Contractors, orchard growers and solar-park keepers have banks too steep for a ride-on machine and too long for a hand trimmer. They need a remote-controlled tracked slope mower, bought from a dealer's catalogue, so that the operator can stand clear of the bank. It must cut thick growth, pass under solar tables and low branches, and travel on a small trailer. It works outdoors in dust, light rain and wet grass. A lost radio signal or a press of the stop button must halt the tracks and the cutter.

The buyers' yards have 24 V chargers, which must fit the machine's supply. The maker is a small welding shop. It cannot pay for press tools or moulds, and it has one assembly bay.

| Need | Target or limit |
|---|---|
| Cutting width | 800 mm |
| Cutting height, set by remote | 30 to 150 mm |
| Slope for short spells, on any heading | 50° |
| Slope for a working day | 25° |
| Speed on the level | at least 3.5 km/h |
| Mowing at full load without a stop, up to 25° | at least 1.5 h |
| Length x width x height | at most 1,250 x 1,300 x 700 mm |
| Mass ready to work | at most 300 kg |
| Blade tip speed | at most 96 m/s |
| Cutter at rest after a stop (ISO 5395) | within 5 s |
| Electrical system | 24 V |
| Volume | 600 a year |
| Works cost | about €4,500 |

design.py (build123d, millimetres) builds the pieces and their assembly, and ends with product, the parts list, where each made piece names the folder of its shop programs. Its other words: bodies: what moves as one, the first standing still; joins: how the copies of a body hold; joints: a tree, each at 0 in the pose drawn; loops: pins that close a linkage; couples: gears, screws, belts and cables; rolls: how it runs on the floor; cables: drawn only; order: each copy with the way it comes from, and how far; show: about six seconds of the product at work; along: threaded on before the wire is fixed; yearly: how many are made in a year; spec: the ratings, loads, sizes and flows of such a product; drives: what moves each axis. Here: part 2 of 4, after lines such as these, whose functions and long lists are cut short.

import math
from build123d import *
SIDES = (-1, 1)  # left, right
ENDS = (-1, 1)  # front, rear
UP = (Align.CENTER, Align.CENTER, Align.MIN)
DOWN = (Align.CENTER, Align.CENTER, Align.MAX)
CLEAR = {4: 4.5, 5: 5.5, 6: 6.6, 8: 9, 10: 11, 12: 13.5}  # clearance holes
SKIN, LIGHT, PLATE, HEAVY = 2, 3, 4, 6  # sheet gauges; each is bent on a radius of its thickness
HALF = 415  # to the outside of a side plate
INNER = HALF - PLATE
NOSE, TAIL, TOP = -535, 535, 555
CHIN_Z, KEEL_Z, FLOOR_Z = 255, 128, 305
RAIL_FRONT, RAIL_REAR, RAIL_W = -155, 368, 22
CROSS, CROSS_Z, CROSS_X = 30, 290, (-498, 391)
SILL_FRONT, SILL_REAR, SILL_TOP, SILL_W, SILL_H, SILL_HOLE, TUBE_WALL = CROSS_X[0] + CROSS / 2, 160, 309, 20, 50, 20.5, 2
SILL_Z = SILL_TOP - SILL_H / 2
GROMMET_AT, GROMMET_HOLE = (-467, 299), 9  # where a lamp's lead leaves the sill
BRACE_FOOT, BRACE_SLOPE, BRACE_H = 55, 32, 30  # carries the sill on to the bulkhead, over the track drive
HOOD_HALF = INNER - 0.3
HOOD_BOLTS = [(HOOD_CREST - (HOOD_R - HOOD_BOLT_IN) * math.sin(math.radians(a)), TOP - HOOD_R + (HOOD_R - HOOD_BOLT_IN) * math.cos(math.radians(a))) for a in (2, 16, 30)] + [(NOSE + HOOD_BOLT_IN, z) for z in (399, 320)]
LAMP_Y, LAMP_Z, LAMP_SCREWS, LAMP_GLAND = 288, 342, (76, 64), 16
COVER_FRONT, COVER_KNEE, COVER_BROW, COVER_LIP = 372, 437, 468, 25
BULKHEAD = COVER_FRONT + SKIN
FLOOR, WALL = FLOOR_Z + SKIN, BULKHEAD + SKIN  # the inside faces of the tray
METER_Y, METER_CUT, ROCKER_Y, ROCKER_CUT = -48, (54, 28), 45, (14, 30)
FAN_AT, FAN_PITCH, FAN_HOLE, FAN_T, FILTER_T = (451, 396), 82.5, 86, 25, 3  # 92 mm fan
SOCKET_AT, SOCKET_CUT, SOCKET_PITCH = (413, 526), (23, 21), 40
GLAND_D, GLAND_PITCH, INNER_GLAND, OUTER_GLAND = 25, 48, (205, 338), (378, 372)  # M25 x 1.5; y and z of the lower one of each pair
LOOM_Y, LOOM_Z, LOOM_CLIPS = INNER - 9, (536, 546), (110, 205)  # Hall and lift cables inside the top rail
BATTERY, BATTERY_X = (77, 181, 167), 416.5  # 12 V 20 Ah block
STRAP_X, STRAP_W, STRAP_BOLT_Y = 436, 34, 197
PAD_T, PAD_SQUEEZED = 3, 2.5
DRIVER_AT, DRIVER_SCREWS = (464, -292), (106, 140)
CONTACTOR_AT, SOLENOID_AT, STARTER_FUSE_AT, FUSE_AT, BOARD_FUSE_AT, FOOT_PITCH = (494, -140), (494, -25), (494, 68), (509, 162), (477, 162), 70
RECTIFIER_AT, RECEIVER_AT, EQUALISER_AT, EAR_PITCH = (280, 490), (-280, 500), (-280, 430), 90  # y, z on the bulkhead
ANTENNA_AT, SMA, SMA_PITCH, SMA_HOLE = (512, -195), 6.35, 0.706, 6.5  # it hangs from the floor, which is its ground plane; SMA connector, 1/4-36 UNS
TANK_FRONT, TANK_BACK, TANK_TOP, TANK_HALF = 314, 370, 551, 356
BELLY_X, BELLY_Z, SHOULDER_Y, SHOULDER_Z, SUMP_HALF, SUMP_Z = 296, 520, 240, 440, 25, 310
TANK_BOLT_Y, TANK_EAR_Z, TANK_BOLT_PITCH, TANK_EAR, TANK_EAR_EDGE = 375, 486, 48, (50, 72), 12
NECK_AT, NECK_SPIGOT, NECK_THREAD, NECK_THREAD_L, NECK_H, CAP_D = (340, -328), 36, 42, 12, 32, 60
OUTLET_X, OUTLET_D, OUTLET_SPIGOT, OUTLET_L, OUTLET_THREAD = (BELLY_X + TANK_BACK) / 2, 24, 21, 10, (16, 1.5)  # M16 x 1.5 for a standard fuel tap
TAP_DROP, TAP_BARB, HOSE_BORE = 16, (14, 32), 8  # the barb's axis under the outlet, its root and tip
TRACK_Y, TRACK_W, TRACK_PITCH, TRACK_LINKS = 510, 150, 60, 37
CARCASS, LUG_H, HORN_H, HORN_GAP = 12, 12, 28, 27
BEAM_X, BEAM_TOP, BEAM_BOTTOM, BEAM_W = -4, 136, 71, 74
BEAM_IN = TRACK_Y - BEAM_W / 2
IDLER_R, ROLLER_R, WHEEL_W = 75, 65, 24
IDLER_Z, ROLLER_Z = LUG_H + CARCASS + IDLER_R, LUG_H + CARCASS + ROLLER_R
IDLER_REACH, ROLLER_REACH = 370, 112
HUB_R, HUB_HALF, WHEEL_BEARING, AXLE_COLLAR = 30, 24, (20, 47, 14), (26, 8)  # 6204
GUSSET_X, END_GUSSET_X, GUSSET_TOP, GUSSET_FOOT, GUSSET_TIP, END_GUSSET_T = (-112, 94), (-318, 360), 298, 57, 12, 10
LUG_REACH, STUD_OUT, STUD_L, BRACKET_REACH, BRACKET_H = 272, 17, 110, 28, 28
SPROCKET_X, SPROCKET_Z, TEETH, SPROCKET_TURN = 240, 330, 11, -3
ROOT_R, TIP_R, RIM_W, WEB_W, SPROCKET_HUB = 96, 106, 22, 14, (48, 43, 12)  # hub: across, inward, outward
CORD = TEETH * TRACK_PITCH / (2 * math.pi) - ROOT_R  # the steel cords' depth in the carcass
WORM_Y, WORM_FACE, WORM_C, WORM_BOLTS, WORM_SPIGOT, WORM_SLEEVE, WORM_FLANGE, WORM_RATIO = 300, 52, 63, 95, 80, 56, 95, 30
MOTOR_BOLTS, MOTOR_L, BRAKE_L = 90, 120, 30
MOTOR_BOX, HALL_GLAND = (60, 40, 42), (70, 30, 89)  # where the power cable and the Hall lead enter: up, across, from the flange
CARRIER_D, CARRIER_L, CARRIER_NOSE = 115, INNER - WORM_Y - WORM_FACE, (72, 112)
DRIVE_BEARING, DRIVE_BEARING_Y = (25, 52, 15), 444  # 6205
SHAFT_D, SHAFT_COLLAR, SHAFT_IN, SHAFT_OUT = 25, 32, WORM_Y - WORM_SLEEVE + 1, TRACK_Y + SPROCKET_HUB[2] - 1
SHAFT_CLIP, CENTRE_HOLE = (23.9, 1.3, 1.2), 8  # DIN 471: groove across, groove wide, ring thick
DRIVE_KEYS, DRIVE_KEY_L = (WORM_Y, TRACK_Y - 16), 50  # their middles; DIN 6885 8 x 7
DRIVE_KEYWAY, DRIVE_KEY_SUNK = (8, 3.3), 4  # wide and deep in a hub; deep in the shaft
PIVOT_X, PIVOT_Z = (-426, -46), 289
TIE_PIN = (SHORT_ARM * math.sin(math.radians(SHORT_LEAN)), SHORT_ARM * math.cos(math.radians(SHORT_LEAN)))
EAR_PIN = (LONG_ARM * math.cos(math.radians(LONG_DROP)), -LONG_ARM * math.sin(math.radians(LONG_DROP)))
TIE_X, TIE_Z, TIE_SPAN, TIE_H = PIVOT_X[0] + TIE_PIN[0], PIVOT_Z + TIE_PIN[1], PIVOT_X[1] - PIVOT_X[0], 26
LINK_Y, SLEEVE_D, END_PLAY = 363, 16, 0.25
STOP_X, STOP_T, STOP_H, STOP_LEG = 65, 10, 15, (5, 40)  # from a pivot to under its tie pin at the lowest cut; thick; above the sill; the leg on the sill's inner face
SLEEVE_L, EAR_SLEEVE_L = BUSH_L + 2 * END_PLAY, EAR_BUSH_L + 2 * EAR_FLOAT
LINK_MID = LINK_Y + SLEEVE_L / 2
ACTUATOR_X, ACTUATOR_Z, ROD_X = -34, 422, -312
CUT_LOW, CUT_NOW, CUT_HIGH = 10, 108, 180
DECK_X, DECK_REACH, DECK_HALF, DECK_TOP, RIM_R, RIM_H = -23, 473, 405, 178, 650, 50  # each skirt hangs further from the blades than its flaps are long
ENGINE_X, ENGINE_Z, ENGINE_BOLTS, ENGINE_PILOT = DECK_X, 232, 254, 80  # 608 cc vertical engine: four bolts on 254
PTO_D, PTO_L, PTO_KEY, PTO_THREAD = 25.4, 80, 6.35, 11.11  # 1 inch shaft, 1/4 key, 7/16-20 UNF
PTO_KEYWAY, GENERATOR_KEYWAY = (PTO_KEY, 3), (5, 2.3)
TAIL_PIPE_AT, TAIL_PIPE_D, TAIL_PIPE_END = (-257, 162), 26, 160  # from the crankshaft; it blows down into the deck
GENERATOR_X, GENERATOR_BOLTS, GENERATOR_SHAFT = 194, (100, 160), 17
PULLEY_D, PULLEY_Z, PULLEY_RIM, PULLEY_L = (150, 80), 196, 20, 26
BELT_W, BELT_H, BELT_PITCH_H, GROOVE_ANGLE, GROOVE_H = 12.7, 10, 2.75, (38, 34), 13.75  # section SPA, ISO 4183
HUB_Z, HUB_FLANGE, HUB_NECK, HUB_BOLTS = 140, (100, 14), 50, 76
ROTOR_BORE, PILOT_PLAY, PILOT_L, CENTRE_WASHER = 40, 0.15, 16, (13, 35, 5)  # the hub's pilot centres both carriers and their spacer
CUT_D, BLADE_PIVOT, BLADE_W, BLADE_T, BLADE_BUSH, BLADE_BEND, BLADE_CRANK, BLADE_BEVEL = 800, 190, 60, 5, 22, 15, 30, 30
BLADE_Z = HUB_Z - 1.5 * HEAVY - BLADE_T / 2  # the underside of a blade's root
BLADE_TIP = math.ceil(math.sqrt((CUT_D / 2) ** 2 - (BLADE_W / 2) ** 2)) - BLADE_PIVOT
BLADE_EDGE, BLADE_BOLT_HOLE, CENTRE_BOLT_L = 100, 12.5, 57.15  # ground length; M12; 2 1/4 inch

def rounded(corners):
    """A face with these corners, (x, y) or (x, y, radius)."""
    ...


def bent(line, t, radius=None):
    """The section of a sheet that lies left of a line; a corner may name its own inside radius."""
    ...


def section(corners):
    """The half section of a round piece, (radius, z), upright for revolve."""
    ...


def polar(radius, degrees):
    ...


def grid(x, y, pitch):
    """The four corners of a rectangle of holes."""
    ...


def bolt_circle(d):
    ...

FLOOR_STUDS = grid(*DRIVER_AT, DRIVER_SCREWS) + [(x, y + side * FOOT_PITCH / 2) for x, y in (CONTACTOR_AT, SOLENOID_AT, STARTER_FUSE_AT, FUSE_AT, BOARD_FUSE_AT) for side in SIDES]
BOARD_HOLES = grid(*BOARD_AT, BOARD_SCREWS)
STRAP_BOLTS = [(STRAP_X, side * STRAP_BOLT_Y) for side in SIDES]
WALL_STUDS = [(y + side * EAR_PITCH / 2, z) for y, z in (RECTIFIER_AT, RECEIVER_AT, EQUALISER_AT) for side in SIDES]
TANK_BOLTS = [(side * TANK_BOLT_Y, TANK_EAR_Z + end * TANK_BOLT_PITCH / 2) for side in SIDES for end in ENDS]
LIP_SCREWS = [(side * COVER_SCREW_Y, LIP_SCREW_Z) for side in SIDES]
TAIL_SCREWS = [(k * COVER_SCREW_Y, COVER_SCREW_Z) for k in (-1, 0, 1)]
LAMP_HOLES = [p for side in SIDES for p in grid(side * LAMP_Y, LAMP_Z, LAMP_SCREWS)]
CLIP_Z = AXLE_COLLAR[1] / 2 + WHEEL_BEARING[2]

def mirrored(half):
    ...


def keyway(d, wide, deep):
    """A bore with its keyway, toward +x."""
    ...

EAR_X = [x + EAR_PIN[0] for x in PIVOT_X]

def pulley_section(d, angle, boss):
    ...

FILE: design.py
def make_generator_pulley():
    with BuildPart() as pulley:
        revolve(section(pulley_section(PULLEY_D[1], GROOVE_ANGLE[1], 34)))
        extrude(keyway(GENERATOR_SHAFT, *GENERATOR_KEYWAY), amount=PULLEY_L, mode=Mode.SUBTRACT)
    return pulley.part


def make_blade_hub():
    (flange, thick), length, pilot = HUB_FLANGE, PULLEY_Z - HUB_Z, (ROTOR_BORE - PILOT_PLAY) / 2
    with BuildPart() as hub:
        revolve(section([(0, -PILOT_L), (pilot - 0.5, -PILOT_L), (pilot, 0.5 - PILOT_L), (pilot, 0), (flange / 2 - 1, 0), (flange / 2, 1), (flange / 2, thick - 1), (flange / 2 - 1, thick),
                         (HUB_NECK / 2, thick), (HUB_NECK / 2, length - 1), (HUB_NECK / 2 - 1, length), (0, length)]))
        extrude(keyway(PTO_D, *PTO_KEYWAY), amount=length, both=True, mode=Mode.SUBTRACT)
        with Locations(*bolt_circle(HUB_BOLTS)):
            Cylinder(10 / 2, thick, align=UP, mode=Mode.SUBTRACT)  # M10
    return hub.part


def make_carrier_spacer():
    with BuildPart() as spacer:
        with BuildSketch():
            Circle(HUB_FLANGE[0] / 2)
            Circle(ROTOR_BORE / 2, mode=Mode.SUBTRACT)
            with Locations(*bolt_circle(HUB_BOLTS)):
                Circle(CLEAR[10] / 2, mode=Mode.SUBTRACT)
        extrude(amount=HEAVY)
    return spacer.part


def make_blade_carrier():
    with BuildPart() as carrier:
        with BuildSketch():
            SlotCenterToCenter(2 * BLADE_PIVOT, BLADE_W)
            Circle(HUB_FLANGE[0] / 2 + 3)
            for d, places in ((ROTOR_BORE, [(0, 0)]), (CLEAR[10], bolt_circle(HUB_BOLTS)), (BLADE_BOLT_HOLE, [(end * BLADE_PIVOT, 0) for end in ENDS])):
                with Locations(*places):
                    Circle(d / 2, mode=Mode.SUBTRACT)
        extrude(amount=HEAVY)
    return carrier.part


def make_blade_bush():
    with BuildPart() as bush:
        Cylinder(BLADE_BUSH / 2, HEAVY, align=UP)
        Hole(BLADE_BOLT_HOLE / 2)
    return bush.part


def blade_blank():
    """Cranked down from its pivot, with a raised wing behind the edge."""
    drop, half, knee = CUT_NOW - BLADE_Z, BLADE_W / 2, 45
    with BuildPart() as blank:
        extrude(Plane.XZ * bent([(-half, 0), (knee, 0), (knee - drop / math.tan(math.radians(BLADE_CRANK)), drop), (BLADE_TIP, drop)], BLADE_T, BLADE_BEND), amount=half, both=True)
        fillet(blank.edges().filter_by(Axis.Z).group_by(Axis.X)[0], 24)
        run, rise = polar(30, BLADE_CRANK)
        extrude(Plane.YZ.offset(BLADE_TIP - 10) * bent([(0, drop), (half + 7, drop), (half + 7 + run, drop + rise)], BLADE_T, BLADE_BEND), amount=-65)
        Cylinder(BLADE_BUSH / 2 + 0.2, BLADE_T, align=UP, mode=Mode.SUBTRACT)
    return blank.part


def make_blade():
    drop, half = CUT_NOW - BLADE_Z, BLADE_W / 2
    with BuildPart() as blade:
        add(blade_blank())
        run, rise = polar(12, BLADE_BEVEL)
        extrude(Plane.YZ.offset(BLADE_TIP) * rounded([(-half, drop), (run - half, drop + rise), (-half, drop + rise)]), amount=-BLADE_EDGE, mode=Mode.SUBTRACT)
    return blade.part


# ---- Bought: track

TRACK_WHEELS = [(BEAM_X - IDLER_REACH, IDLER_Z, IDLER_R), (BEAM_X + IDLER_REACH, IDLER_Z, IDLER_R), (SPROCKET_X, SPROCKET_Z, ROOT_R)]


def track_wraps():
    """For each wheel its centre, radius, the angle at which the track runs on, and the angle through which it wraps."""
    pairs = zip(TRACK_WHEELS, TRACK_WHEELS[1:] + TRACK_WHEELS[:1])
    runs = [math.degrees(math.atan2(b[1] - a[1], b[0] - a[0]) - math.acos((a[2] - b[2]) / math.dist(a[:2], b[:2]))) for a, b in pairs]
    return [(Vector(x, z), r, runs[k - 1] % 360, (runs[k] - runs[k - 1]) % 360) for k, (x, z, r) in enumerate(TRACK_WHEELS)]


def track_loop(out):
    """The area that lies within `out` of the track's running face."""
    with BuildSketch() as loop:
        with BuildLine():
            arcs = [CenterArc(centre, r + out, start, sweep) for centre, r, start, sweep in track_wraps()]
            for k in range(3):
                Line(arcs[k - 1] @ 1, arcs[k] @ 0)
        make_face()
    return loop.sketch


def track_places(shift):
    """A place for each link on the running face, z outward; with no shift, those of the sprocket's teeth."""
    wraps, legs = track_wraps(), []
    for k in (2, 0, 1):
        (centre, r, start, sweep), (ahead, r_ahead, _, _) = wraps[k], wraps[(k + 1) % 3]
        legs += [(math.radians(sweep) * (r + CORD), centre, r, start, True), (math.sqrt((ahead - centre).length ** 2 - (r - r_ahead) ** 2), centre, r, start + sweep, False)]
    total = sum(leg[0] for leg in legs)
    first = math.radians(SPROCKET_TURN + 2 * 360 / TEETH - wraps[2][2]) * (ROOT_R + CORD)
    for link in range(TRACK_LINKS):
        s = (first + (link + shift) * total / TRACK_LINKS) % total
        for length, centre, r, angle, curved in legs:
            if s <= length:
                turn = angle + curved * math.degrees(s / (r + CORD))
                yield Location((centre.X, 0, centre.Y), (0, 90 - turn, 0)) * Pos(0 if curved else -s, 0, r)
                break
            s -= length


def make_track():
    with BuildPart() as link:
        for side in SIDES:
            for z, half in ((CARCASS - 3.5, [(10, 3), (12, 22), (24, 28), (24, 51), (14, 58), (14, 74.5)]), (CARCASS + LUG_H, [(3, 15), (4, 29), (15, 35), (15, 44), (5, 49), (5, 60)])):
                with BuildSketch(Plane.XY.offset(z)):  # cross-shaped lug
                    Polygon(*[(x, side * y) for x, y in half], *[(-x, side * y) for x, y in reversed(half)], align=None)
            loft(ruled=True)
            for z, long, wide in ((1, 22, 12), (-HORN_H, 9, 6)):
                with BuildSketch(Plane.XY.offset(z)):  # guide horn of the steel core
                    with Locations((0, side * (HORN_GAP + wide) / 2)):
                        Rectangle(long, wide)
            loft(ruled=True)
    with BuildPart() as track:
        extrude(Plane.XZ * track_loop(CARCASS), amount=TRACK_W / 2, both=True)
        extrude(Plane.XZ * track_loop(CARCASS + 1), amount=1, both=True)  # mould seam
        extrude(Plane.XZ * track_loop(0), amount=TRACK_W / 2, both=True, mode=Mode.SUBTRACT)
        with Locations(*track_places(0)):
            Box(32, HORN_GAP - 1, 2 * (TIP_R - ROOT_R) + 0.8, mode=Mode.SUBTRACT)  # pocket for a tooth
        with Locations(*track_places(0.5)):
            add(link.part)
    return track.part



def along_x(x, y=0, z=0):
    return Location((x, y, z), (0, 90, 0))


def make_worm_case():
    with BuildPart() as case:
        with BuildSketch(Plane.XZ):
            with Locations((0, 15)):
                RectangleRounded(144, 174, 14)
        extrude(amount=45, both=True)
        with Locations(*[(0, y, 102) for y in range(-32, 33, 16)]):
            Box(112, 9, 16, mode=Mode.SUBTRACT)  # cooling fins
        with Locations(Rot(90, 0, 0)):
            Cylinder(CARRIER_D / 2, 2 * WORM_FACE)
            Cylinder(WORM_SPIGOT / 2, 2 * WORM_FACE + 6)
        with Locations(along_x(-WORM_FLANGE, 0, WORM_C)):
            Cylinder(30, 30, align=UP)
        with BuildSketch(Plane.YZ.offset(-WORM_FLANGE)):
            with Locations((0, WORM_C)):
                RectangleRounded(110, 110, 10)
            with Locations(*grid(0, WORM_C, (MOTOR_BOLTS, MOTOR_BOLTS))):
                Circle(8 / 2, mode=Mode.SUBTRACT)
        extrude(amount=14)
        with Locations(Rot(90, 0, 0)):
            Cylinder(54, 40, mode=Mode.SUBTRACT)
            Cylinder(20.05, 200, mode=Mode.SUBTRACT)
            with Locations(*[(x, y, side * (WORM_FACE - 10)) for x, y in bolt_circle(WORM_BOLTS) for side in SIDES]):
                Cylinder(8 / 2, 20, mode=Mode.SUBTRACT)
        with Locations(along_x(0, 0, WORM_C)):
            Cylinder(18, 80, mode=Mode.SUBTRACT)
        with Locations(along_x(-WORM_FLANGE, 0, WORM_C)):
            Cylinder(12.55, WORM_FLANGE + 64, align=UP, mode=Mode.SUBTRACT)
    return case.part


def make_worm_wheel():
    """The bronze wheel on its hollow output shaft."""
    with BuildPart() as wheel:
        revolve(section(mirrored([(48.5, 14), (24, 14), (24, 19.8), (20, 19.8), (20, WORM_SLEEVE), (0, WORM_SLEEVE)])))
        extrude(keyway(SHAFT_D, *DRIVE_KEYWAY), amount=WORM_SLEEVE, both=True, mode=Mode.SUBTRACT)
    return wheel.part


def make_worm():
    with BuildPart() as worm:
        revolve(section([(7, 2), (12.5, 2), (12.5, WORM_FLANGE - 39.8), (14, WORM_FLANGE - 39.8), (14, WORM_FLANGE + 39.8), (12.5, WORM_FLANGE + 39.8), (12.5, WORM_FLANGE + 62), (0, WORM_FLANGE + 62), (0, 32), (7, 32)]))
        extrude(Plane.XY.offset(2) * keyway(14, 5, 2.3), amount=30, mode=Mode.SUBTRACT)
    return worm.part


def make_motor_stator():
    """The flange lies on z = 0, the body toward -z, the terminal box toward -x; the box has a cable entry on either side."""
    with BuildPart() as motor:
        with BuildSketch():
            RectangleRounded(110, 110, 10)
            with Locations(*grid(0, 0, (MOTOR_BOLTS, MOTOR_BOLTS))):
                Circle(CLEAR[8] / 2, mode=Mode.SUBTRACT)
        extrude(amount=-8)
        with BuildSketch(Plane.XY.offset(-8)):
            RegularPolygon(55, 8, major_radius=False, rotation=22.5)
            with PolarLocations(55, 4):
                with GridLocations(0, 9, 1, 4):
                    Rectangle(6, 4, mode=Mode.SUBTRACT)  # ribs
        extrude(amount=8 - MOTOR_L)
        with Locations(Location((-HALL_GLAND[0], HALL_GLAND[1], -HALL_GLAND[2]), (0, 90, 0))):
            Cylinder(8, 28, align=UP)
        with Locations((-MOTOR_BOX[0], 0, -MOTOR_BOX[2])):
            Box(20, 64, 60)
            Cylinder(9.5, 2 * MOTOR_BOX[1], rotation=(90, 0, 0))
            with Locations(*[(-10, y, 0) for y in (-21, -7, 7, 21)]):
                Box(10, 7, 60, mode=Mode.SUBTRACT)
        with Locations((0, 0, -14)):
            Cylinder(30, MOTOR_L - 24, align=DOWN, mode=Mode.SUBTRACT)
        Cylinder(8.55, MOTOR_L, align=DOWN, mode=Mode.SUBTRACT)
    return motor.part


def make_motor_brake():
    """The bright tail cap with the spring brake in it."""
    with BuildPart() as cap:
        revolve(section([(0, 0), (52, 0), (52, -BRAKE_L + 4, 3), (42, -BRAKE_L), (38, -BRAKE_L), (38, -BRAKE_L + 3), (0, -BRAKE_L + 3)]))
        Cylinder(8.55, 18, align=DOWN, mode=Mode.SUBTRACT)
    return cap.part


def make_motor_rotor():
    with BuildPart() as rotor:
        revolve(section([(0, 30), (7, 30), (7, 0), (8.5, 0), (8.5, -14.3), (29.5, -14.3), (29.5, 10.3 - MOTOR_L), (8.5, 10.3 - MOTOR_L), (8.5, -MOTOR_L - 16), (0, -MOTOR_L - 16)]))
        with Locations((7, 0, 17)):
            Box(4, 5, 22)  # key
    return rotor.part


# ---- Bought: actuator, about its rear pin, the rod toward -x

ACTUATOR_L = ACTUATOR_X - ROD_X
EYE_W, EYE_BUSH = SLEEVE_L - 0.6, 19  # the rod's eye has a bronze bush


def make_actuator_case():
    with BuildPart() as case:
        with Locations((-78, 0, -5)):
            Box(100, 58, 58)
        fillet(case.edges().filter_by(Axis.Z), 10)
        with Locations(along_x(-128)):
            Cylinder(24, 16)
        with Locations((-70, 0, 24)):
            Cylinder(28, 72, align=UP)  # motor
        with Locations((-122, 0, 24)):
            Cylinder(6, 10, align=UP)  # cable gland
        with Locations(along_x(-66)):
            Cylinder(12.65, 100, align=DOWN, mode=Mode.SUBTRACT)
    return case.part


def make_actuator_cap():
    with BuildPart() as cap:
        with Locations((-70, 0, 96)):
            Cylinder(29, 9, align=UP)
        fillet(cap.edges().group_by(Axis.Z)[-1], 3)
    return cap.part


def make_actuator_tube():
    """The guide tube with its wiper, over the channel for the two limit switches."""
    with BuildPart() as tube:
        with BuildSketch(Plane.YZ.offset(-136)):
            Circle(18)
            with Locations((0, -14)):
                RectangleRounded(28, 22, 3)
            Circle(12.65, mode=Mode.SUBTRACT)
        extrude(amount=-62)
    return tube.part


def make_actuator_foot():
    with BuildPart() as foot:
        with BuildSketch(Plane.YZ.offset(-28)):
            RectangleRounded(54, 54, 5)
        extrude(amount=6)
        with BuildSketch(Plane.YZ.offset(-22)):
            with GridLocations(42, 42, 2, 2):
                Circle(3.5)  # screw heads
        extrude(amount=3)
        with BuildSketch(Plane.XZ):
            Circle(15)
            Rectangle(22, 30, align=(Align.MAX, Align.CENTER))
            Circle(SLEEVE_D / 2, mode=Mode.SUBTRACT)
        extrude(amount=EYE_W / 2, both=True)
    return foot.part


def make_actuator_rod():
    with BuildPart() as rod:
        with Locations(along_x(-ACTUATOR_L)):
            Cylinder(12, ACTUATOR_L - 116, align=UP)
        with Locations(Location((-ACTUATOR_L, 0, 0), (90, 0, 0))):
            Cylinder(14, EYE_W)
            Cylinder(EYE_BUSH / 2, 30, mode=Mode.SUBTRACT)
    return rod.part


# ---- Bought: engine, about the crankshaft on its mounting face

SHROUD_Z, SHROUD_TOP, SCREEN_Z, SCREEN_R = 160, 235, 247, 92
SHROUD_NOSE = [(-50, 130, 234, 14), (-120, 118, 223, 20), (-175, 102, 212, 24), (-230, 88, 198, 22), (-285, 72, 178, 12)]  # x, half width, top, radius
DIPSTICK_AT, STARTER_AT, STARTER_TOP, INLET_AT = (78, 153), (85, -170), 215, (-20, -165, 135)


def make_engine_crankcase():
    with BuildPart() as case:
        with BuildSketch():
            RectangleRounded(250, 250, 55)
        extrude(amount=55)
        with BuildSketch():
            RectangleRounded(220, 220, 80)
        extrude(amount=SHROUD_Z)
        Cylinder(ENGINE_PILOT / 2, PLATE, align=DOWN)
        with Locations(along_x(-100, 0, 95)):
            Cylinder(52, 150, align=DOWN)  # barrel
        with BuildSketch(*[Plane.YZ.offset(-128 - 11 * k) for k in range(11)]):
            with Locations((0, 97)):
                RectangleRounded(150, 2 * (SHROUD_Z - 97), 20)  # fins
        extrude(amount=-4)
        for x, size, deep in ((-248, (150, 120, 18), 44), (-292, (104, 92, 24), 38)):  # head and rocker cover
            with BuildSketch(Plane.YZ.offset(x)):
                with Locations((0, 97)):
                    RectangleRounded(*size)
            extrude(amount=-deep)
        with Locations((0, -135, 135)):
            Box(60, 60, 40)  # governor and fuel pump
        with Locations((5, -150, 155)):
            Box(70, 26, 62, align=UP)
        with Locations((DIPSTICK_AT[0], 128, 30)):
            Box(26, 74, 26)
        with Locations((*DIPSTICK_AT, 30)):
            Cylinder(11, 172, align=UP)  # oil filler
        with Locations(Location(INLET_AT, (90, 0, 0))):
            Cylinder(4, 30)  # fuel inlet
        Cylinder(17.55, 400, mode=Mode.SUBTRACT)
        with Locations(*bolt_circle(ENGINE_BOLTS)):
            Cylinder(10 / 2, 26, align=UP, mode=Mode.SUBTRACT)
    return case.part


def make_engine_crankshaft():
    """With the flywheel and its fan."""
    shoulder = PULLEY_Z + PULLEY_L - ENGINE_Z
    with BuildPart() as shaft:
        revolve(section([(PTO_THREAD / 2, -PTO_L), (PTO_D / 2 - 1, -PTO_L), (PTO_D / 2 - 0.01, 1 - PTO_L), (PTO_D / 2 - 0.01, shoulder), (17.5, shoulder), (17.5, SHROUD_Z + 0.3), (30, SHROUD_Z + 0.3), (30, SHROUD_Z + 8),
                         (102, SHROUD_Z + 8), (102, 200), (0, 200), (0, 32 - PTO_L), (PTO_THREAD / 2, 32 - PTO_L)]))
        with BuildSketch(Plane.XY.offset(200)):
            with PolarLocations(78, 18):
                Rectangle(40, 3, rotation=25)
        extrude(amount=20)
        with BuildSketch(Plane.YZ.offset(PTO_D / 2 - 3.6)):
            with Locations((0, -45)):
                SlotOverall(60, PTO_KEY, rotation=90)
        extrude(amount=5, mode=Mode.SUBTRACT)
    return shaft.part


def make_engine_shroud():
    with BuildPart() as nose:
        loft([Plane.YZ.offset(x) * rounded([(-half, SHROUD_Z - 5), (half, SHROUD_Z - 5), (half, top, r), (-half, top, r)]) for x, half, top, r in SHROUD_NOSE])
        split(bisect_by=Plane.XY.offset(SHROUD_Z))
    with BuildPart() as lid:  # over the starter's pinion
        with BuildSketch(Plane.XY.offset(STARTER_TOP + 1)):
            with Locations((STARTER_AT[0] - 5, STARTER_AT[1] + 20)):
                RectangleRounded(76, 106, 18)
        extrude(amount=15)
        fillet(lid.edges().group_by(Axis.Z)[-1], 6)
        with Locations((STARTER_AT[0] + 10, STARTER_AT[1] + 25, STARTER_TOP + 16)):
            Cylinder(5, 4, align=UP)  # screw head
    with BuildPart() as shroud:
        with BuildSketch(Plane.XY.offset(SHROUD_Z)):
            RectangleRounded(270, 264, 85)
        extrude(amount=SHROUD_TOP - SHROUD_Z)
        fillet(shroud.edges().group_by(Axis.Z)[-1], 12)
        add([nose.part, lid.part])
        with Locations((0, 0, SHROUD_TOP)):
            Cone(118, 108, SCREEN_Z - SHROUD_TOP, align=UP)
        with Locations((0, 0, SHROUD_Z)):
            Cylinder(106, 66, align=UP, mode=Mode.SUBTRACT)
            Cylinder(SCREEN_R, 100, align=UP, mode=Mode.SUBTRACT)
    return shroud.part


def make_engine_ring():
    with BuildPart() as ring:
        revolve(section([(SCREEN_R, SCREEN_Z), (106, SCREEN_Z), (103, SCREEN_Z + 4), (SCREEN_R, SCREEN_Z + 4)]))
    return ring.part


def make_engine_screen():
    with BuildPart() as screen:
        with BuildSketch(Plane.XY.offset(SCREEN_Z)):
            for r in range(SCREEN_R, 30, -10):
                Circle(r)
                Circle(r - 3, mode=Mode.SUBTRACT)
            Circle(24)
            with PolarLocations(56, 18):
                Rectangle(69, 3.5)
        extrude(amount=3)
    return screen.part


def make_engine_air_cleaner():
    with BuildPart() as cleaner:
        with Locations((-205, -166, 148)):
            Box(125, 102, 110)
        fillet(cleaner.edges(), 16)
        for x, r, high in ((-210, 16, 20), (-166, 12, 10)):  # the lid's two knobs
            with BuildSketch(Plane.XY.offset(200)):
                with Locations((x, -142)):
                    Circle(r)
                    with PolarLocations(r + 2, 6):
                        Circle(4, mode=Mode.SUBTRACT)
            extrude(amount=high + 3)
        with Locations((-262, -75, 112)):
            Box(26, 60, 30, align=(Align.CENTER, Align.MAX, Align.CENTER))  # carburettor throat
    return cleaner.part


def make_engine_silencer():
    with BuildPart() as silencer:
        with Locations(along_x(-215, 162, 100)):
            Cylinder(55, 190)
        fillet(silencer.edges().filter_by(GeomType.CIRCLE), 12)
        with Locations(Location((-270, 75, 100), (-90, 0, 0))):
            Cylinder(15, 50, align=UP)
        with Locations((*TAIL_PIPE_AT, 55)):
            Cylinder(TAIL_PIPE_D / 2 + 6, 50, align=DOWN)  # spark arrestor
            Cylinder(TAIL_PIPE_D / 2, ENGINE_Z + 55 - TAIL_PIPE_END, align=DOWN)
            Cylinder(TAIL_PIPE_D / 2 - 1.5, ENGINE_Z + 55 - TAIL_PIPE_END, align=DOWN, mode=Mode.SUBTRACT)
    return silencer.part


def make_engine_starter():
    with BuildPart() as starter:
        with Locations((*STARTER_AT, 70)):
            Cylinder(35, STARTER_TOP - 70, align=UP)
        fillet(starter.edges().filter_by(GeomType.CIRCLE), 5)
        with Locations((60, -140, 55)):
            Box(50, 50, 20, align=UP)  # foot
        with Locations(*[along_x(STARTER_AT[0] + 38, STARTER_AT[1], z) for z in (150, 175)]):
            Cylinder(3, 14)  # feed and earth studs
    return starter.part


def make_engine_dipstick():
    with BuildPart() as cap:
        with BuildSketch(Plane.XY.offset(202)):
            with Locations(DIPSTICK_AT):
                Circle(19)
                with PolarLocations(21, 10):
                    Circle(4, mode=Mode.SUBTRACT)
        extrude(amount=20)
    return cap.part


# ---- Bought: generator and belt

GENERATOR_GLAND = (30, 30)


def make_generator_stator():
    with BuildPart() as stator:
        with BuildSketch():
            RectangleRounded(GENERATOR_BOLTS[0] + 50, GENERATOR_BOLTS[1] + 30, 15)
            with GridLocations(*GENERATOR_BOLTS, 2, 2):
                SlotCenterToCenter(24, CLEAR[8], mode=Mode.SUBTRACT)  # it slides to tension the belt
        extrude(amount=8)
        with BuildSketch(Plane.XY.offset(8)):
            Circle(65)
            with PolarLocations(65, 24):
                Rectangle(12, 7, mode=Mode.SUBTRACT)
        extrude(amount=90)
        with Locations((*GENERATOR_GLAND, 98)):
            Cylinder(9, 12, align=UP)  # cable gland
        with Locations((0, 0, 16)):
            Cylinder(40, 66, align=UP, mode=Mode.SUBTRACT)
        Cylinder(12.05, 92, align=UP, mode=Mode.SUBTRACT)
    return stator.part


def make_generator_rotor():
    shoulder, r = PULLEY_Z + PULLEY_L - ENGINE_Z, GENERATOR_SHAFT / 2 - 0.01
    end = shoulder - PULLEY_L + 1
    with BuildPart() as rotor:
        revolve(section([(4, end), (r - 0.5, end), (r, end + 0.5), (r, shoulder), (12, shoulder), (12, 16.3), (39.5, 16.3), (39.5, 81.7), (12, 81.7), (12, 90), (0, 90), (0, end + 22), (4, end + 22)]))
        with BuildSketch(Plane.YZ.offset(GENERATOR_SHAFT / 2 - 3)):
            with Locations((0, shoulder - 12)):
                SlotOverall(20, 5, rotation=90)
        extrude(amount=5, mode=Mode.SUBTRACT)
    return rotor.part


def make_v_belt():
    span, (r1, r2) = GENERATOR_X - ENGINE_X, (d / 2 for d in PULLEY_D)
    a = math.asin((r1 - r2) / span)
    top1, top2 = (r1 * math.sin(a), r1 * math.cos(a)), (span + r2 * math.sin(a), r2 * math.cos(a))
    low = BELT_W / 2 - BELT_H * math.tan(math.radians(GROOVE_ANGLE[0] / 2))
    with BuildPart() as belt:
        with BuildLine() as pitch_line:
            Line(top1, top2)
            ThreePointArc(top2, (span + r2, 0), (top2[0], -top2[1]))
            Line((top2[0], -top2[1]), (top1[0], -top1[1]))
            ThreePointArc((top1[0], -top1[1]), (-r1, 0), top1)
        with BuildSketch(Plane(origin=(*top1, 0), x_dir=(math.sin(a), math.cos(a), 0), z_dir=(math.cos(a), -math.sin(a), 0))):
            Polygon((BELT_PITCH_H, -BELT_W / 2), (BELT_PITCH_H, BELT_W / 2), (BELT_PITCH_H - BELT_H, low), (BELT_PITCH_H - BELT_H, -low), align=None)
        sweep(path=pitch_line.wire())
    return belt.part


# ---- Bought: electrics

POST, POST_H = (-27, 72), 12  # a battery's terminals, from its middle


def make_battery():
    with BuildPart() as battery:
        Box(*BATTERY, align=UP)
        fillet(battery.edges().filter_by(Axis.Z), 4)
        with Locations(*[(POST[0], side * POST[1], BATTERY[2]) for side in SIDES]):
            Cylinder(5, POST_H, align=UP)
    return battery.part


def make_battery_pad():
    with BuildPart() as pad:
        Box(STRAP_W - 4, 2 * BATTERY[1] - 20, PAD_T, align=UP)
    return pad.part


DRIVER_STUDS = [(32, 22 * k) for k in range(-3, 4)]  # left Hall, left motor, right motor, right Hall, signals, minus, plus


def make_motor_driver():
    with BuildPart() as driver:
        with BuildSketch():
            RectangleRounded(120, 165, 6)
            with GridLocations(*DRIVER_SCREWS, 2, 2):
                Circle(CLEAR[4] / 2, mode=Mode.SUBTRACT)
        extrude(amount=3)
        Box(92, 165 - 12, 52, align=UP)
        with Locations(*[(x, 0, 52) for x in range(-38, 15, 10)]):
            Box(6, 165, 24, mode=Mode.SUBTRACT)  # fins
        with Locations(*[(x, y, 52) for x, y in DRIVER_STUDS]):
            Cylinder(7, 8, align=UP)
    return driver.part


def footed(width, pitch):
    """The foot of a unit that two M4 screws hold."""
    with BuildSketch() as foot:
        RectangleRounded(width, pitch + 14, 5)
        with Locations((0, -pitch / 2), (0, pitch / 2)):
            Circle(CLEAR[4] / 2, mode=Mode.SUBTRACT)
    return foot.sketch


def can_with_studs(d, high):
    with BuildPart() as unit:
        extrude(footed(30, FOOT_PITCH), amount=3)
        Cylinder(d / 2, high - 16, align=UP)
        with Locations((0, 0, high - 16)):
            Box(d - 6, d, 16, align=UP)
        with Locations((0, -13, high), (0, 13, high)):
            Cylinder(3, 12, align=UP)
        with Locations((12, 0, high)):
            Box(6, 6, 6, align=UP)  # coil plug
    return unit.part


def make_contactor():
    return can_with_studs(48, 70)


def make_starter_solenoid():
    return can_with_studs(42, 56)


def make_main_fuse():
    with BuildPart() as holder:
        extrude(footed(26, FOOT_PITCH), amount=3)
        Box(24, 54, 22, align=UP)
        with Locations((0, -18, 22), (0, 18, 22)):
            Cylinder(3, 12, align=UP)
    return holder.part


def make_rectifier():
    with BuildPart() as rectifier:
        extrude(footed(70, EAR_PITCH), amount=3)
        Box(70, 72, 28, align=UP)
        with Locations(*[(0, y, 28) for y in range(-25, 26, 10)]):
            Box(70, 6, 24, mode=Mode.SUBTRACT)
        Box(50, 30, 28, align=UP)  # terminal block
    return rectifier.part


def make_equaliser():
    with BuildPart() as equaliser:
        extrude(footed(30, EAR_PITCH), amount=3)
        Box(70, 70, 27, align=UP)
        fillet(equaliser.edges().group_by(Axis.Z)[-1], 3)
    return equaliser.part


def make_receiver():
    with BuildPart() as receiver:
        extrude(footed(20, EAR_PITCH), amount=3)
        Box(36, 62, 17, align=UP)
    return receiver.part


def make_antenna_socket():
    with BuildPart() as socket:
        add(make_hex_bolt(SMA, 11, 9.5, 2.5))
        Cylinder(2.2, 12, align=UP)  # crimp sleeve
    return socket.part


def make_antenna():
    with BuildPart() as antenna:
        revolve(section([(0, 9), (SMA / 2, 9), (SMA / 2, 0), (5, 0), (5, 12), (4, 16), (3.5, 52, 3), (0, 52)]))
    return antenna.part


def make_fan_frame():
    with BuildPart() as frame:
        with BuildSketch(Plane.XY, Plane.XY.offset(FAN_T - 4)):
            RectangleRounded(92, 92, 4)
        extrude(amount=4)
        Cylinder(45.8, FAN_T, align=UP)
        Cylinder(44.1, FAN_T, align=UP, mode=Mode.SUBTRACT)
        Cylinder(18.5, 3, align=UP)
        Box(90, 4, 3, align=UP)
        Box(4, 90, 3, align=UP)
        with GridLocations(FAN_PITCH, FAN_PITCH, 2, 2):
            Cylinder(4.3 / 2, FAN_T, align=UP, mode=Mode.SUBTRACT)
    return frame.part


def make_fan_rotor():
    with BuildPart() as rotor:
        with Locations((0, 0, 3)):
            Cylinder(18.5, FAN_T - 4, align=UP)
        with Locations(*[Rot(0, 0, 360 / 7 * k) * Location((29, 0, 14), (40, 0, 0)) for k in range(7)]):
            Box(26, 22, 1.2)
    return rotor.part


def make_vent_filter():
    with BuildPart() as grille:
        with BuildSketch():
            RectangleRounded(96, 96, 4)
            with GridLocations(FAN_PITCH, FAN_PITCH, 2, 2):
                Circle(CLEAR[4] / 2, mode=Mode.SUBTRACT)
        extrude(amount=FILTER_T)
        with BuildSketch(Plane.XY.offset(1)):
            with Locations(*[(side * (4 + 4.4 * k), 0) for side in SIDES for k in range(8)]):
                Rectangle(2.6, 80)
        extrude(amount=FILTER_T, mode=Mode.SUBTRACT)  # ribs over the filter mat
        with BuildSketch():
            with Locations(*[(side * (4 + 4.4 * k), 0) for side in SIDES for k in range(8)]):
                Rectangle(1.2, 78)
        extrude(amount=1, mode=Mode.SUBTRACT)
    return grille.part


def make_capped_socket():
    with BuildPart() as socket:
        with BuildSketch():
            SlotOverall(SOCKET_PITCH + 10, 12)
            RectangleRounded(30, 28, 4)
            with GridLocations(SOCKET_PITCH, 0, 2, 1):
                Circle(CLEAR[4] / 2, mode=Mode.SUBTRACT)
        extrude(amount=FILTER_T)
        with BuildSketch():
            RectangleRounded(28, 26, 4)
        extrude(amount=7)  # flap
        with Locations(along_x(0, 14, 4)):
            Cylinder(3.5, 24)  # its hinge
        with BuildSketch():
            RectangleRounded(SOCKET_CUT[0] - 1, SOCKET_CUT[1] - 1, 2)
        extrude(amount=-24)
    return socket.part


def make_headlamp_housing():
    with BuildPart() as housing:
        with BuildSketch():
            RectangleRounded(112, 86, 16)
        extrude(amount=9)
        Cylinder(LAMP_GLAND / 2, 10, align=DOWN)
        with GridLocations(*LAMP_SCREWS, 2, 2):
            Cylinder(4 / 2, 8, align=UP, mode=Mode.SUBTRACT)
    return housing.part


def make_headlamp_lens():
    with BuildPart() as lens:
        with BuildSketch(Plane.XY.offset(9)):
            RectangleRounded(102, 76, 12)
        extrude(amount=6)
        fillet(lens.edges().group_by(Axis.Z)[-1], 4)
    return lens.part


def snap_in(bezel, cut, window):
    """A bezel with a sunk window, and a body with two sprung barbs that catch behind the panel."""
    x = cut[0] / 2 - 0.1
    with BuildPart() as unit:
        with BuildSketch():
            RectangleRounded(*bezel, 1.5)
        extrude(amount=2.5)
        Box(cut[0] - 4, cut[1] - 0.4, 20, align=DOWN)
        for side in SIDES:
            extrude(Plane.XZ * rounded([(side * a, b) for a, b in ((x - 2.5, -17), (x, -17), (x, -8), (x + 0.6, -SKIN), (x, -SKIN), (x, -0.6), (x - 1, -0.6), (x - 1, -15.5), (x - 2.5, -15.5))]), amount=4, both=True)
        with Locations((0, window[2], 2.5)):
            Box(*window[:2], 1, align=DOWN, mode=Mode.SUBTRACT)
    return unit.part


METER_WINDOW, ROCKER_WINDOW = (38, 14, 2), (12, 25, 0)


def make_meter_case():
    with BuildPart() as case:
        add(snap_in((58, 32), METER_CUT, METER_WINDOW))
        with Locations((6, -10.5, 2.5), (17, -10.5, 2.5)):
            Cylinder(2.5, 1, align=UP)  # keys
    return case.part


def make_meter_display():
    with BuildPart() as display:
        with Locations((0, METER_WINDOW[2], 1.5)):
            Box(*METER_WINDOW[:2], 0.8, align=UP)
    return display.part


def make_lamp_switch_case():
    return snap_in((19, 37), ROCKER_CUT, ROCKER_WINDOW)


def make_lamp_switch_rocker():
    half = ROCKER_WINDOW[1] / 2
    with BuildPart() as rocker:
        extrude(Plane.YZ * rounded([(-half, 1.5), (half, 1.5), (half, 3), (0, 4), (-half, 7)]), amount=ROCKER_WINDOW[0] / 2, both=True)
    return rocker.part


def make_button_body():
    with BuildPart() as body:
        revolve(section([(0, 0.2), (8.6, 0.2), (8.6, 2.2), (11.7, 2.2), (12.5, 1.4), (12.5, 0), (11, 0), (11, -16), (10, -16), (10, -26), (0, -26)]))
    return body.part


def make_button_cap():
    with BuildPart() as cap:
        revolve(section([(0, 0.2), (8.5, 0.2), (8.5, 2.5, 0.5), (0, 2.5)]))
    return cap.part


def make_pilot_lamp():
    with BuildPart() as lamp:
        revolve(section([(0, 5), (13, 4, 2.5), (13, 0), (11, 0), (11, -16), (10, -16), (10, -26), (0, -26)]))
    return lamp.part


def make_panel_nut():
    with BuildPart() as nut:
        with BuildSketch(Plane.XY.offset(-SKIN)):
            RegularPolygon(25 / 2, 6, major_radius=False)
            Circle(22 / 2, mode=Mode.SUBTRACT)
        extrude(amount=-3)
    return nut.part


def make_fuel_cap():
    """Screws onto the neck; its top inside face lies on z = 0."""
    r = CAP_D / 2
    with BuildPart() as cap:
        revolve(section([(0, 0), (NECK_THREAD / 2, 0), (NECK_THREAD / 2, -11), (r - 2, -11), (r, -8, 2), (r, -2, 2), (r - 7, 3.5, 12), (0, 5)]))
    return cap.part


def make_fuel_tap():
    """Its shoulder lies on z = 0 and its barb points to -y; the strainer sits in the bowl."""
    (root, tip), r, thread = TAP_BARB, HOSE_BORE / 2, OUTLET_THREAD[0] / 2
    with BuildPart() as tap:
        revolve(section([(0, OUTLET_L), (thread, OUTLET_L), (thread, 0), (11, 0), (11, -24), (9, -24), (9, -32, 4), (0, -32)]))
        with BuildSketch():
            RegularPolygon(22 / 2, 6, major_radius=False)
        extrude(amount=-6)
        with Locations(along_x(0, 0, -TAP_DROP)):
            Cylinder(8, 16, align=UP)
        with Locations((18, 10, -TAP_DROP)):
            Box(4, 34, 8)  # lever
        with Locations(Location((0, 0, -TAP_DROP), (90, 0, 0))):
            Cylinder(r + 3, root, align=UP)
            Cylinder(r, tip, align=UP)
            Cylinder(r - 1.5, tip, align=UP, mode=Mode.SUBTRACT)
        with Locations((0, 0, -TAP_DROP - r)):
            Cylinder(r, TAP_DROP + r + OUTLET_L, align=UP, mode=Mode.SUBTRACT)
    return tap.part


def make_grommet():
    r = GROMMET_HOLE / 2
    with BuildPart() as grommet:
        revolve(section([(2.5, 2), (r + 2, 2), (r + 2, 0), (r, 0), (r, -TUBE_WALL), (r + 0.7, -TUBE_WALL), (r - 0.5, -TUBE_WALL - 1.5), (2.5, -TUBE_WALL - 1.5)]))
    return grommet.part


def make_gland(holes):
    """Its dome stands on z = 0; the rubber insert grips and seals each cable."""
    with BuildPart() as gland:
        add(make_hex_bolt(GLAND_D, 10, 29, 5), rotation=(0, 0, 30))
        revolve(section([(0, 5), (14, 5), (14, 25, 5), (0, 25)]))
        with Locations((0, 0, 14)):
            Cylinder(9.5, 30, align=DOWN, mode=Mode.SUBTRACT)
        for out, up, d in holes:
            with Locations((-up, out)):
                Cylinder(d / 2, 30, align=UP, mode=Mode.SUBTRACT)
    return gland.part

def make_loom_clip():
    """A bonded base on z = 0, and its tie round the two cables."""
    with BuildPart() as clip:
        Box(18, 18, 3.5, align=UP)
        with BuildSketch(Plane.YZ):
            with Locations((0, INNER - LOOM_Y)):
                SlotOverall(21, 12)
                SlotOverall(19, 10, mode=Mode.SUBTRACT)
        extrude(amount=2.4, both=True)
    return clip.part


def make_hose_clip():
    with BuildPart() as clip:
        Cylinder(6.5, 7, align=UP)
        with Locations((7.5, 0)):
            Box(4, 6, 7, align=UP)  # the ear, pinched shut
        Hole(5.8)
    return clip.part


# ---- Standard parts

FLANGE_HEAD = {6: (10, 6.6, 14.2, 1.1), 8: (13, 8.1, 18, 1.2), 10: (15, 9.2, 22.3, 1.5), 12: (16, 11.5, 26.6, 1.8), PTO_THREAD: (15.9, 10, 24, 1.8)}  # DIN 6921: flats, height, flange, its edge
FLANGE_NUT = {8: (13, 8, 17.9, 1.2), 10: (15, 10, 21.8, 1.5), 12: (18, 12, 26, 1.8)}
WELD_NUT = {5: (10, 4), 6: (11, 5), 8: (14, 6.5)}
PAN_HEAD = {4: (8, 3.1), 5: (9.5, 3.7)}  # ISO 7045


def flanged_hexagon(flats, high, flange, edge):
    with BuildPart() as head:
        with BuildSketch():
            RegularPolygon(flats / 2, 6, major_radius=False)
        extrude(amount=high)
        Cone(0.475 * flats + 1.732 * high, 0.475 * flats, high, align=UP, mode=Mode.INTERSECT)
        revolve(section([(0, 0), (flange / 2, 0), (flange / 2, edge), (flats / 2 - 0.1, edge + 0.22 * (flange - flats)), (0, edge + 0.22 * (flange - flats))]))
    return head.part


def shank(d, length):
    return section([(0, 0), (d / 2, 0), (d / 2, 0.6 - length), (d / 2 - 0.6, -length), (0, -length)])


def make_flange_bolt(d, length):
    with BuildPart() as bolt:
        add(flanged_hexagon(*FLANGE_HEAD[d]))
        revolve(shank(d, length))
    return bolt.part


def make_flange_nut(d):
    with BuildPart() as nut:
        add(flanged_hexagon(*FLANGE_NUT[d]))
        Hole(d / 2)
    return nut.part


def make_hex_bolt(d, length, flats, high):
    with BuildPart() as bolt:
        with BuildSketch():
            RegularPolygon(flats / 2, 6, major_radius=False)
        extrude(amount=high)
        revolve(shank(d, length))
    return bolt.part


def make_cap_screw(d, length, head, key):
    with BuildPart() as screw:
        revolve(section([(0, 0), (head / 2, 0), (head / 2, 0.9 * d), (head / 2 - 0.1 * d, d), (0, d)]))
        revolve(shank(d, length))
        with BuildSketch(Plane.XY.offset(d)):
            RegularPolygon(key / 2, 6, major_radius=False)
        extrude(amount=-d / 2, mode=Mode.SUBTRACT)
    return screw.part


def make_pan_screw(d, length):
    head, high = PAN_HEAD[d]
    with BuildPart() as screw:
        revolve(section([(0, 0), (head / 2, 0), (head / 2, 0.45 * high), (0.3 * head, high), (0, high)]))
        revolve(shank(d, length))
        with Locations((0, 0, high)):
            Box(d, 0.2 * d, high, mode=Mode.SUBTRACT)
            Box(0.2 * d, d, high, mode=Mode.SUBTRACT)
    return screw.part


def make_hex_nut(d, flats, high, collar=0):
    with BuildPart() as nut:
        with BuildSketch():
            RegularPolygon(flats / 2, 6, major_radius=False)
        extrude(amount=high)
        if collar:
            Cylinder(0.46 * flats, collar, align=UP)
        Hole(d / 2)
    return nut.part


def make_ring(bore, outside, wide):
    with BuildPart() as ring:
        Cylinder(outside / 2, wide, align=UP)
        Hole(bore / 2)
    return ring.part


def make_bearing_ring(bore, outside, wide, outer):
    land, edge = bore / 2 + 4.3, 0.7
    half = ([(outside / 2, wide / 2 - edge), (outside / 2 - edge, wide / 2), (outside / 2 - 3, wide / 2), (outside / 2 - 3, wide / 2 - 0.5), (land + 0.05, wide / 2 - 0.5)] if outer
            else [(land, wide / 2), (bore / 2 + edge, wide / 2), (bore / 2, wide / 2 - edge)])
    with BuildPart() as ring:
        revolve(section([(r, z + wide / 2) for r, z in mirrored(half)]))
    return ring.part


def make_stud():
    with BuildPart() as stud:
        revolve(shank(10, STUD_L))
    return stud.part


def make_circlip(groove, _, thick):
    outer = groove / 2
    with BuildPart() as ring:
        with BuildSketch():
            Circle(outer)
            with Locations((0, -0.9)):
                Circle(outer - 3.5, mode=Mode.SUBTRACT)
            with Locations(*[(side * 6.2, 4.2 - outer) for side in SIDES]):
                Circle(3)
                Circle(1.25, mode=Mode.SUBTRACT)
            Rectangle(7.3, outer + 1, align=(Align.CENTER, Align.MAX), mode=Mode.SUBTRACT)
        extrude(amount=thick)
    return ring.part


def make_key(wide, high, length):
    with BuildPart() as key:
        with BuildSketch():
            SlotOverall(length, wide)
        extrude(amount=high)
    return key.part


def make_shaft_circlip():
    groove, _, thick = SHAFT_CLIP
    with BuildPart() as ring:
        with BuildSketch():
            with Locations((0, 0.7)):
                Circle(groove / 2 + 2.3)
            with Locations(*[(side * 3.2, -groove / 2 - 1.8) for side in SIDES]):
                Circle(2.4)
                Circle(1, mode=Mode.SUBTRACT)
            Circle(groove / 2, mode=Mode.SUBTRACT)
            Rectangle(2, groove, align=(Align.CENTER, Align.MAX), mode=Mode.SUBTRACT)
        extrude(amount=thick)
    return ring.part


def make_weld_stud():
    with BuildPart() as stud:
        Cylinder(5, 1.4, align=UP)
        revolve(shank(4, 12))
    return stud.part


# ---- Where the copies stand: left before right, front before rear

def outward(side, x, y, z, turn=0):
    """At y from the middle plane on that side, with z pointing out of the machine."""
    return Location((x, side * y, z), (-90 * side, 0, 0)) * Rot(0, 0, -side * turn)


def inward(side, x, y, z):
    return Location((x, side * y, z), (90 * side, 0, 0))


def forward(x, y, z):
    return Location((x, y, z), (0, -90, 0))


def downward(x, y, z):
    return Location((x, y, z), (180, 0, 0))


def handed(side, x, y, z):
    """For a piece that is built reaching to +y: turned about on the left."""
    return Location((x, side * y, z), (0, 0, 90 - 90 * side))


def pair(x, y, z):
    return [Pos(x, side * y, z) for side in SIDES]


def gland(y, z):
    return along_x(WALL, y, z) * Rot(0, 0, 180 * (y < 0))


def on_shaft(r, z):
    """A key in its shaft, with its keyway toward +x."""
    return Location((r, 0, z), (0, 90, 0))


IDLERS = [(side, BEAM_X + end * IDLER_REACH, IDLER_Z) for side in SIDES for end in ENDS]
ROLLERS = [(side, BEAM_X + end * ROLLER_REACH, ROLLER_Z) for side in SIDES for end in ENDS]
WHEELS = [outward(side, x, TRACK_Y, z) for side, x, z in IDLERS + ROLLERS]
FLIP = Rot(180, 0, 0)
WHEEL_ENDS = [wheel * turn for wheel in WHEELS for turn in (Rot(), FLIP)]
# A tensioner on each wall of the beam at each idler: the wall's y, the way it faces, and the end
TENSIONERS = [(side * TRACK_Y + face * BEAM_W / 2, face, end) for side in SIDES for end in ENDS for face in SIDES]
DRIVES = [outward(side, SPROCKET_X, 0, SPROCKET_Z, SPROCKET_TURN) for side in SIDES]
WORM_BOXES = pair(SPROCKET_X, WORM_Y, SPROCKET_Z)
MOTORS = [box * along_x(-WORM_FLANGE, 0, WORM_C) for box in WORM_BOXES]
CRANKS = [(side, x) for side in SIDES for x in PIVOT_X]
ACTUATORS = pair(ACTUATOR_X, LINK_MID, ACTUATOR_Z)
TIE_PINS = [(side, x + TIE_PIN[0], TIE_Z) for side, x in CRANKS]
ROD_PINS = [(side, ROD_X, ACTUATOR_Z) for side in SIDES]
EAR_PINS = [(side, x, PIVOT_Z + EAR_PIN[1]) for side in SIDES for x in EAR_X]
MAIN_PINS = [(side, x, PIVOT_Z) for side, x in CRANKS]
REAR_PINS = [(side, ACTUATOR_X, ACTUATOR_Z) for side in SIDES]
ARCHES = [Location((DECK_X + end * (DECK_REACH - RIM_R), 0, DECK_TOP), (0, 0, 90 - 90 * end)) for end in ENDS]
ENGINE, GENERATOR = [Pos(ENGINE_X, 0, ENGINE_Z)], [Pos(GENERATOR_X, 0, ENGINE_Z)]
BLADE_ENDS = [Location((ENGINE_X + end * BLADE_PIVOT, 0, 0), (0, 0, 90 - 90 * end)) for end in ENDS]
# Both fans blow the same way: in on the right, and out on the left, under the filler
FANS = [outward(-1, FAN_AT[0], -side * (INNER - FAN_T / 2) - FAN_T / 2, FAN_AT[1]) for side in SIDES]
TAP_Z = SUMP_Z - OUTLET_L
HOSE_ENDS = [outward(-1, OUTLET_X, TAP_BARB[0] + 0.5, TAP_Z - TAP_DROP), outward(-1, ENGINE_X + INLET_AT[0], 0.5 - INLET_AT[1], ENGINE_Z + INLET_AT[2])]
SIDE_SCREWS = [(side, x, z) for side in SIDES for x, z in grid(*FAN_AT, (FAN_PITCH, FAN_PITCH))]
SOCKET_SCREWS = [(side, SOCKET_AT[0] + end * SOCKET_PITCH / 2, SOCKET_AT[1]) for side in SIDES for end in ENDS]
LAMPS = [forward(NOSE, side * LAMP_Y, LAMP_Z) * Rot(0, 0, 90) for side in SIDES]
BATTERY_Y = BATTERY[1] / 2
PTO_KEY_Z, ROTOR_LOW = ENGINE_Z - 45, HUB_Z - 3 * HEAVY

AT = {
    "Side plate": pair(0, HALF - PLATE / 2, 0),
    "Top rail": [handed(side, (RAIL_FRONT + RAIL_REAR) / 2, HALF, TOP) for side in SIDES],
    "Sill tube": pair(0, INNER - SILL_W / 2, SILL_Z),
    "Sill brace": [at * Rot(0, -BRACE_SLOPE, 0) for at in pair(BRACE_FOOT, INNER - SILL_W / 2, SILL_TOP)],
    "Lift stop": [handed(side, x + STOP_X, INNER - SILL_W, SILL_TOP) for side in SIDES for x in PIVOT_X],
    "Grommet": [inward(side, GROMMET_AT[0], INNER - SILL_W, GROMMET_AT[1]) for side in SIDES],
    "Cross tube": [Pos(x, 0, CROSS_Z) for x in CROSS_X],
    "Track beam": [handed(side, BEAM_X, TRACK_Y, 0) for side in SIDES],
    "Beam wall": pair(BEAM_X, BEAM_IN + PLATE / 2, 0),
    "Gusset": [handed(side, x, HALF, BEAM_TOP) for side in SIDES for x in GUSSET_X],
    "End gusset": [handed(side, x, HALF, BEAM_TOP) for side in SIDES for x in END_GUSSET_X],
    "Tension lug": [Location((BEAM_X + end * LUG_REACH, y, IDLER_Z), (0, 0, 90 - 90 * face)) for y, face, end in TENSIONERS],
    "Actuator bracket": [Location((ACTUATOR_X, side * LINK_Y, ACTUATOR_Z), (90 - 90 * side, 0, 0)) for side in SIDES],
    "Box tray": [Pos()],
    "Weld stud": [downward(x, y, FLOOR_Z) for x, y in FLOOR_STUDS + BOARD_HOLES] + [forward(BULKHEAD, y, z) for y, z in WALL_STUDS],
    "Cover weld nut": [forward(TAIL - 2 * SKIN, y, z) for y, z in TAIL_SCREWS] + [along_x(WALL, y, z) for y, z in LIP_SCREWS],
    "Tray weld nut": [downward(x, y, FLOOR_Z) for x, y in STRAP_BOLTS] + [along_x(WALL, y, z) for y, z in TANK_BOLTS],
    "Rear cover": [Pos()],
    "Cover screw": [along_x(TAIL, y, z) for y, z in TAIL_SCREWS] + [forward(COVER_FRONT, y, z) for y, z in LIP_SCREWS],
    "Hood": [Pos()],
    "Hood rib": pair(0, HOOD_HALF - HEAVY / 2, 0),
    "Hood bolt": [outward(side, x, HALF, z) for side in SIDES for x, z in HOOD_BOLTS],
    "Headlamp housing": LAMPS,
    "Headlamp lens": LAMPS,
    "Headlamp screw": [along_x(NOSE + SKIN, y, z) for y, z in LAMP_HOLES],
    "Tank front": [Pos()],
    "Tank back": [Pos(TANK_BACK, 0, 0)],
    "Tank floor": [Pos(OUTLET_X, 0, 0)],
    "Tank end": pair(0, TANK_HALF + SKIN / 2, 0),
    "Tank ear": [Location((TANK_BACK, side * TANK_BOLT_Y, TANK_EAR_Z), (90 - 90 * side, 0, 0)) for side in SIDES],
    "Filler neck": [Pos(*NECK_AT, TANK_TOP)],
    "Fuel cap": [Pos(*NECK_AT, TANK_TOP + NECK_H)],
    "Tank outlet": [downward(OUTLET_X, 0, SUMP_Z)],
    "Fuel tap": [Pos(OUTLET_X, 0, TAP_Z)],
    "Hose end": HOSE_ENDS,
    "Hose clip": [at * Pos(0, 0, 3) for at in HOSE_ENDS],
    "Tank bolt": [forward(TANK_BACK, y, z) for y, z in TANK_BOLTS],

    "Track": pair(0, TRACK_Y, 0),
    "Idler": WHEELS[:4],
    "Roller": WHEELS[4:],
    "Axle": WHEELS,
    "Wheel bearing inner": [at * Pos(0, 0, AXLE_COLLAR[1] / 2) for at in WHEEL_ENDS],
    "Wheel bearing outer": [at * Pos(0, 0, AXLE_COLLAR[1] / 2) for at in WHEEL_ENDS],
    "Wheel circlip": [at * Pos(0, 0, CLIP_Z + 0.05) for at in WHEEL_ENDS],
    "Axle spacer": [at * Pos(0, 0, CLIP_Z) for at in WHEEL_ENDS],
    "Axle bolt": [at * Pos(0, 0, BEAM_W / 2 + PLATE * (k < 8)) for k, at in enumerate(WHEEL_ENDS)],
    "Tension bracket": [Location(Plane((BEAM_X + end * IDLER_REACH, y, IDLER_Z), x_dir=(-end, 0, 0), z_dir=(0, 0, -end * face))) for y, face, end in TENSIONERS],
    "Tension stud": [Location((BEAM_X + end * (IDLER_REACH - BRACKET_REACH), y + face * STUD_OUT, IDLER_Z), (0, 90 * end, 0)) for y, face, end in TENSIONERS],
    "Tension nut": [Location((BEAM_X + end * (LUG_REACH + HEAVY / 2), y + face * STUD_OUT, IDLER_Z), (0, 90 * end, 0)) for y, face, end in TENSIONERS],
    "Tension lock nut": [Location((BEAM_X + end * (LUG_REACH - HEAVY / 2), y + face * STUD_OUT, IDLER_Z), (0, -90 * end, 0)) for y, face, end in TENSIONERS],

    "Sprocket": [at * Pos(0, 0, TRACK_Y) for at in DRIVES],
    "Drive shaft": DRIVES,
    "Gearbox key": [at * on_shaft(SHAFT_D / 2 - DRIVE_KEY_SUNK, DRIVE_KEYS[0]) for at in DRIVES],
    "Sprocket key": [at * on_shaft(SHAFT_D / 2 - DRIVE_KEY_SUNK, DRIVE_KEYS[1]) for at in DRIVES],
    "Shaft washer": [at * Pos(0, 0, SHAFT_OUT + 1) for at in DRIVES],
    "Shaft screw": [at * Pos(0, 0, SHAFT_OUT + 1 + HEAVY) for at in DRIVES],
    "Shaft circlip": [at * downward(0, 0, DRIVE_BEARING_Y - 0.05) for at in DRIVES],
    "Drive carrier": [outward(side, SPROCKET_X, WORM_Y + WORM_FACE, SPROCKET_Z) for side in SIDES],
    "Drive bearing inner": [at * Pos(0, 0, DRIVE_BEARING_Y) for at in DRIVES],
    "Drive bearing outer": [at * Pos(0, 0, DRIVE_BEARING_Y) for at in DRIVES],
    "Drive circlip": [at * Pos(0, 0, DRIVE_BEARING_Y + DRIVE_BEARING[2] + 0.05) for at in DRIVES],
    "Gearbox bolt": [outward(side, SPROCKET_X + x, HALF, SPROCKET_Z + z) for side in SIDES for x, z in bolt_circle(WORM_BOLTS)],
    "Worm case": WORM_BOXES,
    "Worm wheel": [at * Pos(0, 0, WORM_Y) for at in DRIVES],
    "Worm": MOTORS,
    "Motor stator": MOTORS,
    "Motor brake": [at * Pos(0, 0, -MOTOR_L) for at in MOTORS],
    "Motor rotor": MOTORS,
    "Motor screw": [at * downward(x, y, -8) for at in MOTORS for x, y in grid(0, 0, (MOTOR_BOLTS, MOTOR_BOLTS))],
